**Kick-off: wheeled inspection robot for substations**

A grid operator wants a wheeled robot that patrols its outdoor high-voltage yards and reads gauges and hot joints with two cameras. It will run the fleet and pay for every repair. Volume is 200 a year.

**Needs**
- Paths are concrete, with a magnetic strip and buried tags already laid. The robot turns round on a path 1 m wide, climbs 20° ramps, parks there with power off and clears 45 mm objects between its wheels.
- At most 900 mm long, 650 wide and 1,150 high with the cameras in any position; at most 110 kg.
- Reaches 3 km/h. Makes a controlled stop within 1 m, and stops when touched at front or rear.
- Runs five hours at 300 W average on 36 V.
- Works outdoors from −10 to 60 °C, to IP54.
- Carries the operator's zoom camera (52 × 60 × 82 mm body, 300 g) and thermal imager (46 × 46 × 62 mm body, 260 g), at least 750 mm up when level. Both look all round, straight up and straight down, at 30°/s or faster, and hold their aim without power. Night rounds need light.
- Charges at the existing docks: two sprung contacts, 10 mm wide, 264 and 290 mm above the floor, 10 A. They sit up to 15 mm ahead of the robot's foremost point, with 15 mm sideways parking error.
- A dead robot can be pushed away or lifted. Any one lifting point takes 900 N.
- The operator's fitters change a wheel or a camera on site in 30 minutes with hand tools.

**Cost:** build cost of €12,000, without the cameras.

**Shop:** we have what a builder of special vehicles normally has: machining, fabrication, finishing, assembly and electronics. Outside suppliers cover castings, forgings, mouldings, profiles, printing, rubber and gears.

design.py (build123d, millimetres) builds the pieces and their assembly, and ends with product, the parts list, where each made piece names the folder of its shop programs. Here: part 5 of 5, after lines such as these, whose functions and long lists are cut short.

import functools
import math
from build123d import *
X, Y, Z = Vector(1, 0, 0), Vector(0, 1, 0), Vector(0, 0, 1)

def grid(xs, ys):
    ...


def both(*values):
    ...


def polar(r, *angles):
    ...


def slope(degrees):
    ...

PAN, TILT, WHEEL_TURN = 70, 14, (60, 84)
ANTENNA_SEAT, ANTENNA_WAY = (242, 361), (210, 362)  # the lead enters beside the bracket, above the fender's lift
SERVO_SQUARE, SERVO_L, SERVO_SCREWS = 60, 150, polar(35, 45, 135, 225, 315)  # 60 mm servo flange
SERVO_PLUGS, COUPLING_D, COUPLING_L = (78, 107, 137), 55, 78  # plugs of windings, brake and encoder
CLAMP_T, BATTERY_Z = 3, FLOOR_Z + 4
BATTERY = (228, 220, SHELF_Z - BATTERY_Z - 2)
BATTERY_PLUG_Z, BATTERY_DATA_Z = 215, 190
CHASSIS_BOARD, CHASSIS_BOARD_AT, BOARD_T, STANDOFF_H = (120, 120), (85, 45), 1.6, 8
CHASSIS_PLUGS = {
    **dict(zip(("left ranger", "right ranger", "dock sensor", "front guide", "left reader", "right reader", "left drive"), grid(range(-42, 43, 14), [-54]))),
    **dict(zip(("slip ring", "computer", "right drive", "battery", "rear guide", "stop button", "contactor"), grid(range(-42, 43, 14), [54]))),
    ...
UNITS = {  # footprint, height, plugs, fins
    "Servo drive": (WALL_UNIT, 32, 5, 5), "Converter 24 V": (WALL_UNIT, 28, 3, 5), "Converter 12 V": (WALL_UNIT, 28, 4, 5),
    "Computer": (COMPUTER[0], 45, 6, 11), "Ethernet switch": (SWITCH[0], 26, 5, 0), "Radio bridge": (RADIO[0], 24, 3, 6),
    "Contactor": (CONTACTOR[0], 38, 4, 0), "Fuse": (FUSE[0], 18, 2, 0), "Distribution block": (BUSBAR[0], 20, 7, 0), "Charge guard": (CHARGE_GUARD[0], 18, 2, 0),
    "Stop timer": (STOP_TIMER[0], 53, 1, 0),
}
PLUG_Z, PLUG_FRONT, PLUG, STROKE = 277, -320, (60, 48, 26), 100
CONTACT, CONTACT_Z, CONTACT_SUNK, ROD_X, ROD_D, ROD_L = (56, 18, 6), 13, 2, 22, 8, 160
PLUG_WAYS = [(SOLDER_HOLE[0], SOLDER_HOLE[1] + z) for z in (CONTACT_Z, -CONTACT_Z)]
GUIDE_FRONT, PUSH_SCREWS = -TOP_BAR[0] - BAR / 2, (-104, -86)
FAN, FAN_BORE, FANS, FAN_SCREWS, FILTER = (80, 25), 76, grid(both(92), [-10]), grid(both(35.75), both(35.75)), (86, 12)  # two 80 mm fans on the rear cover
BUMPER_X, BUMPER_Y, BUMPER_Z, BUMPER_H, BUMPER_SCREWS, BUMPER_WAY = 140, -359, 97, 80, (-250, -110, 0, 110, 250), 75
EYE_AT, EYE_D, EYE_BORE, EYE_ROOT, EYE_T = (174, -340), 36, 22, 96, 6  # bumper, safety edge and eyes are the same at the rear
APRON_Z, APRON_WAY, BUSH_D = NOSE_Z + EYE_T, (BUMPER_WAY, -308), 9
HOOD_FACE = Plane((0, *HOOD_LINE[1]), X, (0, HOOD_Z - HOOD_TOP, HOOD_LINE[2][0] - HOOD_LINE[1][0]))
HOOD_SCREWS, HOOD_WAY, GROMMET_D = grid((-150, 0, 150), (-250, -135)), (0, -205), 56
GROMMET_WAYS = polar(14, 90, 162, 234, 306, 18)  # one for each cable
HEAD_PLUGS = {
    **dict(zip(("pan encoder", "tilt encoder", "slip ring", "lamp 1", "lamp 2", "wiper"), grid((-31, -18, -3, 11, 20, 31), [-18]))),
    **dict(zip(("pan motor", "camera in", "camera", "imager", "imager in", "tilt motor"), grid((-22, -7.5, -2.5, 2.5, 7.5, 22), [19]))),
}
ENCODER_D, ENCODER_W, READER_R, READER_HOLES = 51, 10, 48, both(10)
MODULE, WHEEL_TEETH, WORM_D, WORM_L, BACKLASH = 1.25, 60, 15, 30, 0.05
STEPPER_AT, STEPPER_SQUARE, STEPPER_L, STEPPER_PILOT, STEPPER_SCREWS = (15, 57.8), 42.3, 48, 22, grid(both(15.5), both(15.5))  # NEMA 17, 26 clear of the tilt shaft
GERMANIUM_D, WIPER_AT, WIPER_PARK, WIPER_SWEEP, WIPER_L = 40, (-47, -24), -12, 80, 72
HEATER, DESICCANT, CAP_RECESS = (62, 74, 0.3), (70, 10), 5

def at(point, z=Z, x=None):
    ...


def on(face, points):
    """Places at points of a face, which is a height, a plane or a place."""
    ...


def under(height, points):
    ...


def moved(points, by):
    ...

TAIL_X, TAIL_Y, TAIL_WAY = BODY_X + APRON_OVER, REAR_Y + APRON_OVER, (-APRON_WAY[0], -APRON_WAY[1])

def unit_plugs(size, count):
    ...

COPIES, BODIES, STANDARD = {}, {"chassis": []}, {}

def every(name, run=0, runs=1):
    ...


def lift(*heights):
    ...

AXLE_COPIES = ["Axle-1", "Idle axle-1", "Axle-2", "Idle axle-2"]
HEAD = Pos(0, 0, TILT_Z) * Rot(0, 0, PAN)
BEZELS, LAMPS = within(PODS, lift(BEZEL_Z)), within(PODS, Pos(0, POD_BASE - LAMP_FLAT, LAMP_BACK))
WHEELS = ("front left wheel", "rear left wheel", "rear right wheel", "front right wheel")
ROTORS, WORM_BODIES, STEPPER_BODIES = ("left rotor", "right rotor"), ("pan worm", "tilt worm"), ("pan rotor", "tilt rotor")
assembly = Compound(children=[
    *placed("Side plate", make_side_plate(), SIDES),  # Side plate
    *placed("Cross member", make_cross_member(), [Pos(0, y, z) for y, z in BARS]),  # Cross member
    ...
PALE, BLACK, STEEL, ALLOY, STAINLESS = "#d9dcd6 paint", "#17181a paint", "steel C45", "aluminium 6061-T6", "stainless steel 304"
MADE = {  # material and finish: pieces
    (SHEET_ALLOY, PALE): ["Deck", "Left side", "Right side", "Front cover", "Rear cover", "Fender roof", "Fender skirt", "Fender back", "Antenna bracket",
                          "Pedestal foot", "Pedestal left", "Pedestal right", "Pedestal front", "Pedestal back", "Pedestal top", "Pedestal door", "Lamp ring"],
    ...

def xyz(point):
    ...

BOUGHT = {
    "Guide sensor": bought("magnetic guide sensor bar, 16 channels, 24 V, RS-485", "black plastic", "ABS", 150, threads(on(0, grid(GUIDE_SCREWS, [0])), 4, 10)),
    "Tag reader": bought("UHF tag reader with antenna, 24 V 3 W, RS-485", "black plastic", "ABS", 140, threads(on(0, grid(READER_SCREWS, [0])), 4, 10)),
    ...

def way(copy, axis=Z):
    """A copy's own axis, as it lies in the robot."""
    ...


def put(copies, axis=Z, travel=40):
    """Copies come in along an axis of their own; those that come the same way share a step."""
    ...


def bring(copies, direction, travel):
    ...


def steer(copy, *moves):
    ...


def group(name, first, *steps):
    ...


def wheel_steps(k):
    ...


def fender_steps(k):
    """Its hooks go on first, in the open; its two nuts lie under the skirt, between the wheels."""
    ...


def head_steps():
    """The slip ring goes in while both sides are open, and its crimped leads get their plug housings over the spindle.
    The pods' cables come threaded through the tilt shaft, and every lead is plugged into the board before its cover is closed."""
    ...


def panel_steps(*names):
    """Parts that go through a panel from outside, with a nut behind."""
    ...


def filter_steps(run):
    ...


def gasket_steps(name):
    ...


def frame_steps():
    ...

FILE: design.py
def equipment_steps():
    charger = group("charger", "Charger base-1", bring(["Push rod case-1", "Push rod-1"], Z, 60), put(every("Push rod screw")), put("Plug guide-1", Z, 70), put("Plug seal-1"),
                    group("plug", "Plug head-1", put(every("Contact bar")), put(every("Contact washer")), put(every("Contact screw"), Z, 50), put(every("Guide rod"), -Z), put(every("Rod screw")[:2]),
                          put(every("Lead tube"), -Z)),
                    bring("@plug", -Y, 170), put("Rod screw-3"))
    tray = group("tray", "Electronics tray-1", put(["Computer-1", "Ethernet switch-1", "Radio bridge-1"]), put(every("Tray unit screw"), Z, 70),
                 put(every("Chassis standoff")), put("Chassis board-1"), put(every("Chassis board screw")))
    power = group("power tray", "Power tray-1", put(["Contactor-1", "Fuse-1", "Distribution block-1"]), put(every("Power unit screw"), Z, 60))
    clamps = [step for k in (1, 2) for step in group(f"clamp {k}", f"Battery clamp-{k}", put(f"Battery pad-{k}", -Z)) + bring(f"@clamp {k}", Z, 160)]
    return [*steer("Battery plug-1", Y * 44, Z * 180), *steer("Battery plug-2", -Y * 44, Z * 180),
            *clamps, *put(every("Clamp screw"), Z, 140), *put(["Charge guard-1", "Stop timer-1"], Z, 130), *put(every("Charge guard screw") + every("Stop timer screw"), Z, 140),
            *charger, *bring("@charger", Z, 130), *put(every("Plug guide washer"), Z, 140), *put(every("Charger base screw") + every("Plug guide screw"), Z, 140), *put(every("Rubber mount"), Z, 12),
            *power, *bring("@power tray", Y, 90), *put(every("Power tray screw"), Z, 140), *tray, *bring("@tray", Z, 110), *put(every("Tray nut"), Z, 110),
            *put("Bridge-1"), *put(every("Bridge screw"))]


def shell_steps():
    hood = group("hood", "Sensor hood-1", put(every("Hood clinch nut"), Z, 20), put("Hood cheek-1", -X), put("Hood cheek-2", X),
                 bring(every("Ranger")[:2] + every("Ranger membrane")[:2], way("Ranger-1"), 40), put(["Path camera-1", *every("Status lamp")]),
                 *[steer(nut, HOOD_FACE.z_dir * -26, HOOD_FACE.y_dir * -110) for name in ("Status lamp nut", "Path camera nut", "Ranger nut") for nut in every(name)[:2]])
    left = group("left wall", "Left side-1", put(every("Fender stud", 0, 2), -Z))
    right = group("right wall", "Right side-1", put(every("Fender stud", 1, 2), -Z), put(every("Bracket clinch nut")))
    shell = group("shell", "Deck-1", put(every("Deck clinch nut"), Z, 20), put("Hood grommet-1"), left, bring("@left wall", X, 40), right, bring("@right wall", -X, 40),
                  gasket_steps("Hood"), hood, bring("@hood", Z, 40), put(every("Hood screw")), bring(["Stop button-1", "Stop button head-1"], Z, 60), put("Stop button nut-1", Z, 45),
                  panel_steps("Satellite antenna", "Main switch", "Brake release"))
    rear = group("rear cover", "Rear cover-1", filter_steps(0), put(every("Fan"), -Z), put(every("Fan screw")), put(["Ranger-3", "Ranger membrane-3"]), put("Ranger nut-3"))
    cover = group("front cover", "Front cover-1", put("Plug well-1", -Z), put(every("Well screw")), panel_steps("Dock sensor"), put("Speaker-1", -Z), put("Grille-1"), put(every("Speaker screw")))
    pedestal = group("pedestal", "Pedestal foot-1", put("Pedestal front-1"), put(every("Door clinch nut"), Z, 20), put("Pedestal back-1"), put("Pedestal left-1", X), put("Pedestal right-1", -X),
                     put("Pedestal top-1"), filter_steps(1), put(every("Outlet screw"), Z, 20), head_steps(), bring("@head", Z, 40), put(every("Neck screw"), Z, 280))
    return [*shell, *bring("@shell", Z, 230), *put(every("Side spacer"), Z, 130), *put(every("Shell screw"), Z, 130), *fender_steps(1), *fender_steps(2),
            *gasket_steps("Front"), *cover, *bring("@front cover", -Y, 70), *put(every("Front cover screw")),
            *gasket_steps("Rear"), *rear, *bring("@rear cover", Y, 70), *put(every("Rear cover screw")),
            *put("Cable bush-2", Z, 130), *gasket_steps("Bracket"), *put("Antenna bracket-1", -X, 130), *put(every("Antenna bracket screw"), Z, 130), *put("Antenna-1"), *steer("Antenna nut-1", -Z * 10, -X * 100),
            *gasket_steps("Foot"), *pedestal, *bring("@pedestal", Z, 100), *put(every("Pedestal screw"), Z, 30), *gasket_steps("Door"), *put("Pedestal door-1", Z, 20), *put(every("Door screw"), Z, 20)]


# ---------------------------------------------------------------- cables

SOCKETS = {  # where leads leave a piece, along z
    **{name: on(high + 8, unit_plugs(size, count)) for name, (size, high, count, _) in UNITS.items()},
    **{name: dict(zip(plugs, on(BOARD_T, plugs.values()))) for name, plugs in (("Chassis board", CHASSIS_PLUGS), ("Head board", HEAD_PLUGS))},
    "Servo motor": [*[at((0, -SERVO_SQUARE / 2 - 9, z), -Y) for z in SERVO_PLUGS], Pos(-SERVO_SQUARE / 2 - 7, 0, 120)], "Stepper motor": [at((0, STEPPER_SQUARE / 2 + 4, 4.5 - STEPPER_L), Y)],
    "Battery": [at((0, BATTERY[1] / 2 + 14, BATTERY_DATA_Z - BATTERY_Z), Y)], "Fan": [at((-FAN[0] / 2, -20, 3 - FAN[1]), -X)], "Brake release": under(-28, polar(6, 30, 150, 270)),
    "Stop button": under(-40, grid(both(5), [0])), "Lamp plug": [Pos(0, 0, 9), *under(-9, [(0, 0)]), *on(9, grid(both(3.2), [0]))],
    "Window heater": under(-HEATER[2], [((HEATER[0] + HEATER[1]) / 4, 0)]),
    "Battery plug": [at((x, 24, 0), Y) for x in both(8)], "Main switch": under(-28, grid(both(6), [0])), "Safety edge": [at((BUMPER_WAY, 0, 0), Y)],
    "Guide sensor": lift(7), "Tag reader": lift(7), "Push rod case": [at((0, 38, GUIDE_FRONT - PUSH_SCREWS[1] + 9), Y)], "Plug head": under(-CONTACT_SUNK, PLUG_WAYS),
    "Slip ring stator": under(-2.5, grid(both(4), both(4))), "Slip ring rotor": on(54, polar(2.3, 90, 210, 330)), "Encoder reader": [at((READER_R + 6, 0, ENCODER_W / 2), X)],
    **{name: under(-depth, [(0, 0)]) for name, depth in (("Ranger", 22), ("Path camera", 24), ("Status lamp", 16), ("Dock sensor", 18), ("Speaker", 20), ("Satellite antenna", 14),
                                                         ("Antenna", 11), ("Zoom camera", 101), ("Thermal imager", 99), ("Wiper motor", 63), ("LED reflector", 0))},
}
FRAMES = {"chassis": Location(), "charging plug": Location(), "head": HEAD, "pods": HEAD * Rot(-TILT, 0, 0)}
RED, DARK, GREY, BLUE, ORANGE = (f"{colour} rubber" for colour in ("red", "black", "grey", "blue", "orange"))


def lead(copy, k, length):
    """Straight out of a copy's k-th socket."""
    name, number = copy.rsplit("-", 1)
    body = next((body for body, copies in BODIES.items() if copy in copies), "chassis")
    return [(body, (COPIES[name][int(number) - 1] * SOCKETS[name][k] * Pos(0, 0, z)).position) for z in (0, length)]


def via(body, *corners):
    return [(body, (FRAMES[body] * Pos(corner)).position) for corner in corners]


def into_hood(k, low, high):
    """Up through the k-th way of the grommet."""
    return via("chassis", *[(*moved(GROMMET_WAYS, HOOD_WAY)[k], z) for z in (low, high)])


def cable(d, finish, start, *runs, bend=3.6):
    """From one lead over corners to another; each corner is rounded to so many diameters."""
    corners = [*start, *sum(runs[:-1], []), *runs[-1][::-1]]
    ways = [(b - a).normalized() for (_, a), (_, b) in zip(corners, corners[1:])]
    points = [(*corners[0], ways[0])]
    for (body, corner), before, after in zip(corners[1:], ways, ways[1:]):
        setback = bend * d * slope(before.get_angle(after) / 2)
        points += [(body, corner - before * setback, before), (body, corner + after * setback, after)]
    points.append((*corners[-1], ways[-1]))
    kept = [p for p, q in zip(points, points[1:]) if (p[1] - q[1]).length > 0.5] + points[-1:]
    return {"d": d, "finish": finish, "through": [[body, xyz(point), xyz(direction)] for body, point, direction in kept]}


# Supply rails
#   36 V, 50 A   battery > fuse > main switch > distribution block > contactor > both servo drives (15 A each, 22 A at peak), and from each drive back to the block:
#                single silicone cores of 6 mm2, which bear the fuse's 50 A. Charged at 10 A through the plug and the guard, whose diode keeps the bare contacts dead.
#   24 V, 10 A   converter > computer (1 A) and chassis board (0.8 A, fuse 2 A), its fans (0.6 A) and the stop timer with brakes and contactor (0.75 A), each on a 1.5 A fuse;
#                behind the board's stop relay, the push rod (1 A, fuse 3 A) and the head board (3.3 A, fuse 5 A, three ways of the slip ring a pole)
#   12 V, 10 A   converter > Ethernet switch and radio bridge (0.8 A), and by a 1 A fuse on the chassis board and the slip ring, both cameras (0.7 A)
# Wheel motors: windings (orange, 3 x 2.5 mm2) and encoder (grey) go to their servo drive, the brake (black) to the chassis board.
# Stop loop: 24 V > stop button > contact of the brake release > front and rear safety edge > the servo drives' quick-stop inputs, the stop timer, and the stop relay's coil > the watchdog's transistor.
#   Open, it cuts head, wiper and push rod at once, and the servo drives brake on their own ramp of 0.7 m/s2: 1.6 s and 0.86 m from full speed, where 0.8 m/s2 would lift the rear wheels on 25 degrees.
#   2 s later the timer drops the contactor and the brakes (stop category 1), and all stays off until the board arms it again.
#   Each edge's second contact is the drives' limit that way, so that armed with an edge pressed the robot can only move away.
#   Only a loss of the whole supply drops the brakes at speed. That is safe down 15 degrees; steeper stretches are mapped at 0.3 m/s, where it lifts the rear by 3 degrees.
# Chassis board: the push rod on its bridge; servo drives, battery gauge, rangers, guide sensors and tag readers on the bus; the dock sensor on an input; brakes, fans and status lamps on outputs.
#   The rangers, two ahead and one behind, slow the robot to 0.15 m/s near an obstacle, and it backs no faster; from that it stops in 19 mm, within a safety edge's travel but for the outer 15 mm of its cut-back ends.
# Computer: satellite antenna, path camera, speaker, the bus, and Ethernet by the switch to the radio and to each camera, on a port and four ways of its own.
# Head board: a driver for each stepper, both encoders on the bus, the wiper on its bridge, the lamps on two outputs, and the cameras' plugs. A third core of each lamp's lead returns a window heater.
#   Its 3 W keep the middle of the pane 12 K over the pod's air, which the capsule dries; the vent in the head's rear wall takes the pressure off the seals.
# The pods' leads hang in free loops over the tilt shaft's slot, with 30 mm to spare for the quarter turn either way.
# The other cables hold all the cores of their run, and are tied to the frame and the trays; the ties are not drawn
if __name__ == "__main__":
    CABLES = [
        cable(8, ORANGE, lead("Servo drive-1", 0, 4), via("chassis", (-43, -254, 314)), lead("Servo motor-1", 0, 25)),
        cable(8, ORANGE, lead("Servo drive-2", 0, 4), via("chassis", (38, 252, 312)), lead("Servo motor-2", 0, 28)),
        cable(4, GREY, lead("Servo drive-1", 1, 3), lead("Servo motor-1", 2, 19)),
        cable(4, GREY, lead("Servo drive-2", 1, 3), lead("Servo motor-2", 2, 19)),
        cable(5, RED, lead("Battery plug-1", 0, 17), via("chassis", (-59, 177, 307)), lead("Fuse-1", 0, 20)),
        cable(5, RED, lead("Fuse-1", 1, 36), lead("Main switch-1", 0, 19)),
        cable(5, RED, lead("Main switch-1", 1, 17), lead("Distribution block-1", 1, 42)),
        cable(5, RED, lead("Distribution block-1", 0, 43), lead("Contactor-1", 2, 25)),
        cable(5, RED, lead("Contactor-1", 1, 34), lead("Servo drive-2", 2, 71)),
        cable(5, RED, lead("Contactor-1", 3, 28), lead("Servo drive-1", 2, 42)),
        cable(5, DARK, lead("Battery plug-1", 1, 81), via("chassis", (115, 212, 300)), lead("Distribution block-1", 5, 26)),
        cable(5, DARK, lead("Distribution block-1", 2, 18), lead("Servo drive-2", 3, 137)),
        cable(5, DARK, lead("Distribution block-1", 4, 66), lead("Servo drive-1", 3, 20)),
        cable(6, DARK, lead("Distribution block-1", 6, 22), lead("Converter 24 V-1", 2, 32)),
        cable(6, DARK, lead("Distribution block-1", 3, 69), lead("Converter 12 V-1", 0, 29)),
        cable(4, DARK, lead("Brake release-1", 0, 24), lead("Servo motor-2", 3, 60), bend=8),
        cable(4, DARK, lead("Brake release-1", 1, 7), lead("Servo motor-1", 3, 35), bend=8),
        cable(3, RED, lead("Battery plug-2", 1, 92), lead("Charge guard-1", 1, 22)),
        cable(3, RED, lead("Charge guard-1", 0, 14), via("chassis", (60, -155, 294)), lead("Plug head-1", 0, 163)),
        cable(3, DARK, lead("Battery plug-2", 0, 90), via("chassis", (52, -228, 215), (52, -228, 268), (52, -155, 268)), lead("Plug head-1", 1, 163)),
        cable(6, DARK, lead("Converter 24 V-1", 0, 36), lead("Chassis board-1", "24 V", 31)),
        cable(5, DARK, lead("Converter 24 V-1", 1, 16), via("chassis", (67, 36, 347)), lead("Computer-1", 5, 20)),
        cable(5, DARK, lead("Converter 12 V-1", 1, 20), via("chassis", (-106, -161, 331)), lead("Ethernet switch-1", 0, 20)),
        cable(5, DARK, lead("Converter 12 V-1", 2, 15), via("chassis", (-82, -130, 334)), lead("Radio bridge-1", 2, 29)),
        cable(5, DARK, lead("Converter 12 V-1", 3, 7), via("chassis", (106, -197, 316)), lead("Chassis board-1", "12 V", 30)),
        cable(6, DARK, lead("Chassis board-1", "head supply", 79), lead("Slip ring stator-1", 3, 238)),
        cable(4, BLUE, lead("Ethernet switch-1", 3, 5), lead("Slip ring stator-1", 0, 16)),
        cable(4, BLUE, lead("Ethernet switch-1", 4, 6), lead("Slip ring stator-1", 2, 99)),
        cable(3.5, GREY, lead("Chassis board-1", "slip ring", 12), lead("Slip ring stator-1", 1, 4)),
        cable(4, BLUE, lead("Computer-1", 0, 18), lead("Ethernet switch-1", 1, 27)),
        cable(4, BLUE, lead("Radio bridge-1", 1, 24), lead("Ethernet switch-1", 2, 28)),
        cable(3.5, GREY, lead("Computer-1", 4, 26), lead("Chassis board-1", "computer", 51)),
        cable(3, DARK, lead("Radio bridge-1", 0, 12), via("chassis", (33, -210, 328), (-60, -229, 339), *[(x, -ANTENNA_WAY[0], ANTENNA_WAY[1]) for x in (-140, -190)]), lead("Antenna-1", 0, 15)),
        cable(3, DARK, lead("Computer-1", 1, 29), lead("Satellite antenna-1", 0, 13)),
        cable(3, GREY, lead("Computer-1", 2, 13), via("chassis", (45, -277, 337)), lead("Speaker-1", 0, 12)),
        cable(3.5, DARK, lead("Computer-1", 3, 21), into_hood(0, 366, 436), lead("Path camera-1", 0, 6)),
        cable(3.5, GREY, lead("Chassis board-1", "left drive", 22), via("chassis", (108, -96, 317)), lead("Servo drive-1", 4, 15)),
        cable(3.5, GREY, lead("Chassis board-1", "right drive", 22), lead("Servo drive-2", 4, 4)),
        cable(3.5, DARK, lead("Chassis board-1", "left brake", 23), via("chassis", (105, -209, 311)), lead("Servo motor-1", 1, 17)),
        cable(3.5, DARK, lead("Chassis board-1", "right brake", 22), via("chassis", (90, 49, 318), (90, 233, 321)), lead("Servo motor-2", 1, 15)),
        cable(3.5, GREY, lead("Chassis board-1", "battery", 24), via("chassis", (12, 137, 299)), lead("Battery-1", 0, 19)),
        cable(3, RED, lead("Chassis board-1", "stop button", 21), via("chassis", (-68, 137, 325)), lead("Stop button-1", 0, 13)),
        cable(3, RED, lead("Stop button-1", 1, 15), lead("Brake release-1", 2, 24)),
        cable(3, RED, lead("Chassis board-1", "contactor", 12), via("chassis", (110, 102, 347), (-16, 130, 353)), lead("Contactor-1", 0, 29)),
        cable(3, RED, lead("Chassis board-1", "front edge", 34), via("chassis", (44, -14, 316), (52, -76, 310), (65, -196, 296), (*APRON_WAY, 280), (*APRON_WAY, 190)), lead("Safety edge-1", 0, APRON_WAY[1] - BUMPER_Y)),
        cable(3, RED, lead("Chassis board-1", "rear edge", 30), via("chassis", (100, 236, 318), (100, 236, 220), (-40, 245, 184), (TAIL_WAY[0], 275, 184), (*TAIL_WAY, 184)),
              lead("Safety edge-2", 0, APRON_WAY[1] - BUMPER_Y)),
        cable(3.5, GREY, lead("Chassis board-1", "rear ranger", 36), via("chassis", (8, 122, 324), (0, 238, 322), (0, 238, 212), (0, 274, 212)), lead("Ranger-3", 0, 9)),
        cable(3.5, RED, lead("Chassis board-1", "stop timer", 62), via("chassis", (-10, -130, 352), (-12, -240, 352)), lead("Stop timer-1", 0, 30)),
        cable(3, DARK, lead("Chassis board-1", "fan 1", 50), via("chassis", (14, 150, 338), (14, 298, 325)), lead("Fan-1", 0, 34)),
        cable(3, DARK, lead("Chassis board-1", "fan 2", 26), via("chassis", (14, 140, 306), (-13, 187, 255), (-30, 245, 220)), lead("Fan-2", 0, 14)),
        cable(4, DARK, lead("Chassis board-1", "push rod", 20), via("chassis", (150, -71, 334)), lead("Push rod case-1", 0, 22)),
        cable(3.5, GREY, lead("Chassis board-1", "left ranger", 21), via("chassis", (-6, -97, 323)), into_hood(1, 338, 422), lead("Ranger-1", 0, 25)),
        cable(3.5, GREY, lead("Chassis board-1", "right ranger", 22), into_hood(4, 350, 422), lead("Ranger-2", 0, 26)),
        cable(3.5, DARK, lead("Chassis board-1", "lamp 1", 36), into_hood(2, 367, 421), lead("Status lamp-1", 0, 5)),
        cable(3.5, DARK, lead("Chassis board-1", "lamp 2", 44), into_hood(3, 355, 421), lead("Status lamp-2", 0, 5)),
        cable(3.5, GREY, lead("Chassis board-1", "dock sensor", 23), via("chassis", (54, -275, 300), (44, -283, 242)), lead("Dock sensor-1", 0, 15)),
        cable(3.5, GREY, lead("Chassis board-1", "front guide", 22), via("chassis", (87, -232, 332)), lead("Guide sensor-1", 0, 5)),
        cable(3.5, GREY, lead("Chassis board-1", "left reader", 42), via("chassis", (-38, -87, 299), (-52, -142, 290), (-60, -141, 228)), lead("Tag reader-1", 0, 120)),
        cable(3.5, GREY, lead("Chassis board-1", "right reader", 23), via("chassis", (101, -143, 303), (92, -143, 238)), lead("Tag reader-2", 0, 132)),
        cable(3.5, GREY, lead("Chassis board-1", "rear guide", 22), via("chassis", (16, 128, 312), (8, 222, 305)), lead("Guide sensor-2", 0, 150)),
        cable(3.5, BLUE, lead("Head board-1", "camera", 71), via("head", (10, -2, 44)), via("pods", (-18, -2.5, 21), (-18, -2.5, 0), (-138, -2.5, 0)), lead("Zoom camera-1", 0, 29)),
        cable(3.5, BLUE, lead("Head board-1", "imager", 85), via("head", (24, 2, 44)), via("pods", (-4, -2.5, 21), (-4, -2.5, 0), (138, -2.5, 0)), lead("Thermal imager-1", 0, 31)),
        cable(2.5, DARK, lead("Head board-1", "lamp 1", 26), via("head", (-35, 10, 62), (-16, 9, 62)), via("pods", (-16, 2, 18), (-16, 2, -2), (-134, 2, -2), (-148, 78, -15)), lead("Lamp plug-1", 1, 19)),
        cable(2.5, DARK, lead("Head board-1", "lamp 2", 22), via("head", (-39, 16, 66), (-2, 12, 66)), via("pods", (-2, 2, 18), (-2, 2, -2), (134, 2, -2), (148, 78, -15)), lead("Lamp plug-2", 1, 19)),
        cable(2.5, GREY, lead("Head board-1", "wiper", 19), via("head", (-42, 27, 58), (-24, 14, 58)), via("pods", (-24, 2, 18), (-24, 2, 2), (-132, 2, 2)), lead("Wiper motor-1", 0, 79)),
        cable(2.5, DARK, lead("Lamp plug-1", 0, 81), lead("LED reflector-1", 0, 32)),
        cable(2.5, DARK, lead("Lamp plug-2", 0, 81), lead("LED reflector-2", 0, 32)),
        cable(1.6, RED, lead("Lamp plug-1", 2, 20), lead("Window heater-1", 0, 110)),
        cable(1.6, RED, lead("Lamp plug-2", 3, 20), lead("Window heater-2", 0, 110)),
        cable(3.5, BLUE, lead("Slip ring rotor-1", 0, 86), via("head", (-32, 24, -6)), lead("Head board-1", "imager in", 18)),
        cable(3.5, BLUE, lead("Slip ring rotor-1", 2, 86), via("head", (-30, -24, -10)), lead("Head board-1", "camera in", 18)),
        cable(4, DARK, lead("Slip ring rotor-1", 1, 91), via("head", (-36, -34, -24)), lead("Head board-1", "slip ring", 27)),
        cable(3.5, ORANGE, lead("Head board-1", "pan motor", 17), lead("Stepper motor-1", 0, 8)),
        cable(3.5, ORANGE, lead("Head board-1", "tilt motor", 24), lead("Stepper motor-2", 0, 16)),
        cable(3, GREY, lead("Head board-1", "tilt encoder", 15), lead("Encoder reader-2", 0, 32)),
        cable(3, GREY, lead("Head board-1", "pan encoder", 20), via("head", (-34, -15, -14), (-12, 67, -58)), lead("Encoder reader-1", 0, 13)),
    ]

# ---------------------------------------------------------------- product


def pairs(first, second, how):
    """Joins each copy of one piece to the copy of another, or of a list, that it belongs to."""
    ones, others = every(first), every(second) if isinstance(second, str) else second
    return [[copy, others[k * len(others) // len(ones)], how] for k, copy in enumerate(ones)]


def hinge(name, carrier, copy, **more):
    piece, k = copy.rsplit("-", 1)
    return {"name": name, "type": "hinge", "on": carrier, "moves": more.pop("moves", name), "at": xyz(COPIES[piece][int(k) - 1]), "axis": more.pop("axis", way(copy)), **more}


if __name__ == "__main__":
    tilt_up = way("Tilt shaft-1", -Z)
    product = {
        "name": "Substation inspection wheeled robot",
        "yearly": 200,
        "pieces": {**{name: {"folder": name.lower().replace(" ", "_"), "material": material, "finish": finish} for (material, finish), names in MADE.items() for name in names}, **STANDARD, **BOUGHT},
        "bodies": BODIES,
        # Screws go in with thread locker, which also seals those that pass into the body or the head.
        # Tub, aprons, bumper, tow eyes, axle housings, plug well, speaker, neck, pan hub, head covers, pod flanges and lamps are bedded in flange sealant, which is not drawn
        "joins": [
            *[["Deck-1", side, "weld"] for side in ("Left side-1", "Right side-1")], *pairs("Hood cheek", "Sensor hood", "weld"),
            *pairs("Fender roof", "Fender skirt", "weld"), *pairs("Fender roof", "Fender back", "weld"), *pairs("Fender skirt", "Fender back", "weld"),  # the back from inside the wheel well
            *[[f"Pedestal {wall}-1", f"Pedestal {plate}-1", "weld"] for wall in ("left", "right", "front", "back") for plate in ("foot", "top")],
            *[[f"Pedestal {wall}-1", f"Pedestal {other}-1", "weld"] for wall in ("left", "right") for other in ("front", "back")],
            # A clinch nut or stud holds by the sheet that flows into its undercut
            *pairs("Deck clinch nut", "Deck", "press"), *pairs("Hood clinch nut", "Sensor hood", "press"), *pairs("Door clinch nut", "Pedestal front", "press"),
            *pairs("Cradle clinch nut", "Battery cradle", "press"), *pairs("Bracket clinch nut", "Right side", "press"),
            *[[copy, side, "press"] for k, side in enumerate(("Left side-1", "Right side-1")) for copy in every("Fender stud", k, 2)],
            *pairs("Axle bearing inner", AXLE_COPIES, "press"), *pairs("Axle seal", "Bearing housing", "press"), *pairs("Housing circlip", "Bearing housing", "snap"),
            *pairs("Axle circlip", AXLE_COPIES, "snap"), *pairs("Pulley circlip", AXLE_COPIES, "snap"), *pairs("Tyre", "Rim", "press"), *pairs("Hub bush", "Rim", "press"),
            *pairs("Pan seal", "Pan cap", "press"), *pairs("Pan bearing outer", "Pan hub", "press"), *pairs("Rotor tube", "Slip ring rotor", "glue"),
            *pairs("Pod collar", "Pod flange", "clamp"), *pairs("Pod flange", "Tilt shaft", "clamp"), ["Cable clip-1", "Motor post-4", "press"],
            *pairs("Window heater", ["Camera window-1", "Window holder-1"], "glue"), *pairs("Desiccant", "Pod cap", "glue"),
            *pairs("Tilt circlip", "Tilt shaft", "snap"), *pairs("Worm bearing inner", "Worm", "press"),
            *[[f"Tilt {part}-{k + 1}", cover, "press"] for k, cover in enumerate(("Drive cover-1", "Board cover-1")) for part in ("seal", "bearing outer")],
            *pairs("Cover dowel", "Head housing", "press"), *pairs("Stop pin", "Board cover", "press"), *pairs("Stop buffer", "Stop pin", "press"), *pairs("Lead tube", "Plug head", "press"),
            *pairs("Battery plug", "Battery", "press"),  # held by its sprung contacts and pulled by hand
            ["Cable bush-1", "Front apron-1", "press"], ["Cable bush-2", "Right side-1", "press"], ["Cable bush-3", "Rear apron-1", "press"],
            *pairs("Drain valve", "Tub", "press"), *pairs("Hood grommet", "Deck", "press"),  # the grommet's lips grip the sheet
            *[[f"Lamp cable sleeve-{k + 1}", tube, "press"] for k, tube in enumerate(("Camera tube-1", "Thermal tube-1"))],
            *pairs("Germanium window", "Window holder", "glue"), *pairs("LED reflector", "Lamp body", "glue"), *pairs("Lamp glass", "Lamp body", "glue"), ["Encoder ring-2", "Tilt shaft-1", "glue"],
            *pairs("Lamp ring", "Lamp glass", "glue"), *pairs("Worm bearing outer", "Worm carrier", "glue"), ["Lamp plug-1", "Camera tube-1", "glue"], ["Lamp plug-2", "Thermal tube-1", "glue"],
            *[join for foam, face in (("Side gasket", "Side plate"), ("Nose gasket", "Front apron"), ("Tail gasket", "Rear apron"), ("Front gasket", "Deck"), ("Rear gasket", "Deck"), ("Foot gasket", "Deck"),
                                      ("Door gasket", "Pedestal front"), ("Hood gasket", "Deck"), ("Battery pad", "Battery clamp")) for join in pairs(foam, face, "glue")],
            ["Bracket gasket-1", "Right side-1", "glue"],
        ],
        "joints": [
            *[hinge(wheel, "chassis", axle, axis=[1, 0, 0]) for wheel, axle in zip(WHEELS, AXLE_COPIES)],
            *[hinge(f"{side} rotor", "chassis", f"Servo rotor-{k + 1}") for k, side in enumerate(("left", "right"))],
            *[hinge(f"{side} idler", "chassis", f"Idler roller-{k + 1}") for k, side in enumerate(("left", "right"))],
            {"name": "charging plug", "type": "slide", "on": "chassis", "moves": "charging plug", "at": [0, PUSH_SCREWS[0], PLUG_Z], "axis": [0, -1, 0], "range": [0, STROKE]},
            hinge("pan", "chassis", "Head housing-1", moves="head"),  # endless
            hinge("tilt", "head", "Tilt shaft-1", moves="pods", axis=tilt_up, range=[-90 - TILT, 90 - TILT]),
            *[hinge(body, "head", f"Worm-{k + 1}") for k, body in enumerate(WORM_BODIES)],
            *[hinge(body, "head", f"Stepper rotor-{k + 1}") for k, body in enumerate(STEPPER_BODIES)],
            hinge("wiper", "pods", "Wiper shaft-1", range=[0, WIPER_SWEEP]),
        ],
        "couples": [
            *[{"follows": WHEELS[2 * k + 1], "drive": WHEELS[2 * k], "between": [f"Axle pulley-{2 * k + 2}", f"Axle pulley-{2 * k + 1}"], "belt": f"Drive belt-{k + 1}"} for k in range(2)],
            *[{"follows": ROTORS[k], "drive": WHEELS[2 * k], "ratio": ratio, "between": [f"Reducer input-{k + 1}", f"Reducer output-{k + 1}"], "unit": True} for k, ratio in enumerate((40, -40))],
            *[{"follows": WORM_BODIES[k], "drive": axis, "ratio": ratio, "between": [f"Worm-{k + 1}", f"Worm wheel-{k + 1}"]} for k, (axis, ratio) in enumerate((("pan", -WHEEL_TEETH), ("tilt", WHEEL_TEETH)))],
            *[{"follows": STEPPER_BODIES[k], "drive": WORM_BODIES[k], "between": [f"Stepper pulley-{k + 1}", f"Worm pulley-{k + 1}"], "belt": f"Head belt-{k + 1}"} for k in range(2)],
        ],
        "bends": [["Wiper blade-1", "Camera window-1"], ["Wiper blade-1", "Camera bezel-1"]],
        "rolls": {"along": [0, -1, 0], "wheels": [[wheel, f"Tyre-{k + 1}"] for k, wheel in enumerate(WHEELS)]},
        # Wheels: 1.27 N m x 40 x 0.8, the peak limited by the servo drive. The brakes are for parking: 28 N m a side, and 35 with the gears' losses, against 27 on 25 degrees.
        # Head: 0.18 N m at 800 rpm x 2 x 60 x 0.48. The steppers stall at 23 N m, which teeth, keys and bearings bear, and the worms lock themselves.
        "drives": [
            *[{"joint": WHEELS[2 * k], "by": [f"Servo motor-{k + 1}", f"Servo rotor-{k + 1}"], "rated": 40, "peak": 64, "speed": 450, "brake": True} for k in range(2)],
            *[{"joint": axis, "by": [f"Stepper motor-{k + 1}", f"Stepper rotor-{k + 1}"], "rated": 10, "peak": 16, "speed": 40} for k, axis in enumerate(("pan", "tilt"))],
            {"joint": "charging plug", "by": ["Push rod case-1", "Push rod-1"], "rated": 150, "peak": 200, "speed": 15},
            {"joint": "wiper", "by": ["Wiper motor-1", "Wiper shaft-1"], "rated": 0.3, "peak": 0.5, "speed": 120},
        ],
        "tools": [{"on": camera, "at": xyz(bezel), "payload_kg": 0} for camera, bezel in zip(("Zoom camera-1", "Thermal imager-1"), BEZELS)],
        "cables": CABLES,
        # Service: fuses behind the rear cover, the plug behind the front cover, the trays under the shell. A pod comes off by its cap, plugs and collar screw (10 N m), with its window still sealed,
        # and the head's drives and board are then behind its side covers. A fender lifts off its hooks after two nuts, and frees the wheels (nuts 100 N m). The belts are tightened from outside.
        # Lifted by its four eyes onto stands, with the tub off, a gearmotor slides 28 inward on its plate and comes down; with both out, couplings and belts come off.
        # The battery stays in its cradle until that is lowered on a jack.
        "order": [*frame_steps(), *equipment_steps(), *[step for k in range(1, 5) for step in wheel_steps(k)], *shell_steps()],
        "show": [{"move": {"roll": 500}, "seconds": 1.5}, {"move": {"pan": -130, "tilt": -35}, "seconds": 1.5}, {"move": {"pan": 60, "tilt": 60}, "seconds": 1.5},
                 {"move": {"wiper": WIPER_SWEEP}, "seconds": 0.5}, {"move": {"wiper": 0, "pan": -PAN, "tilt": -TILT}, "seconds": 1}, {"move": {"charging plug": STROKE}, "seconds": 1}],
        "spec": {"grams": 93100, "volts": 36, "watts": 300, "run_hours": 5, "ip": 54, "use": "outdoor", "celsius": [-10, 60], "hot": {name: 32 for name in every("Window heater")},
                 "loads": [{"on": "Tow eye-1", "newtons": 900, "way": [0, 0, 1], "at": [*EYE_AT, APRON_Z]}]},  # half the robot, snatched
    }
    product["pieces"]["Rim"]["inside"] = BLACK
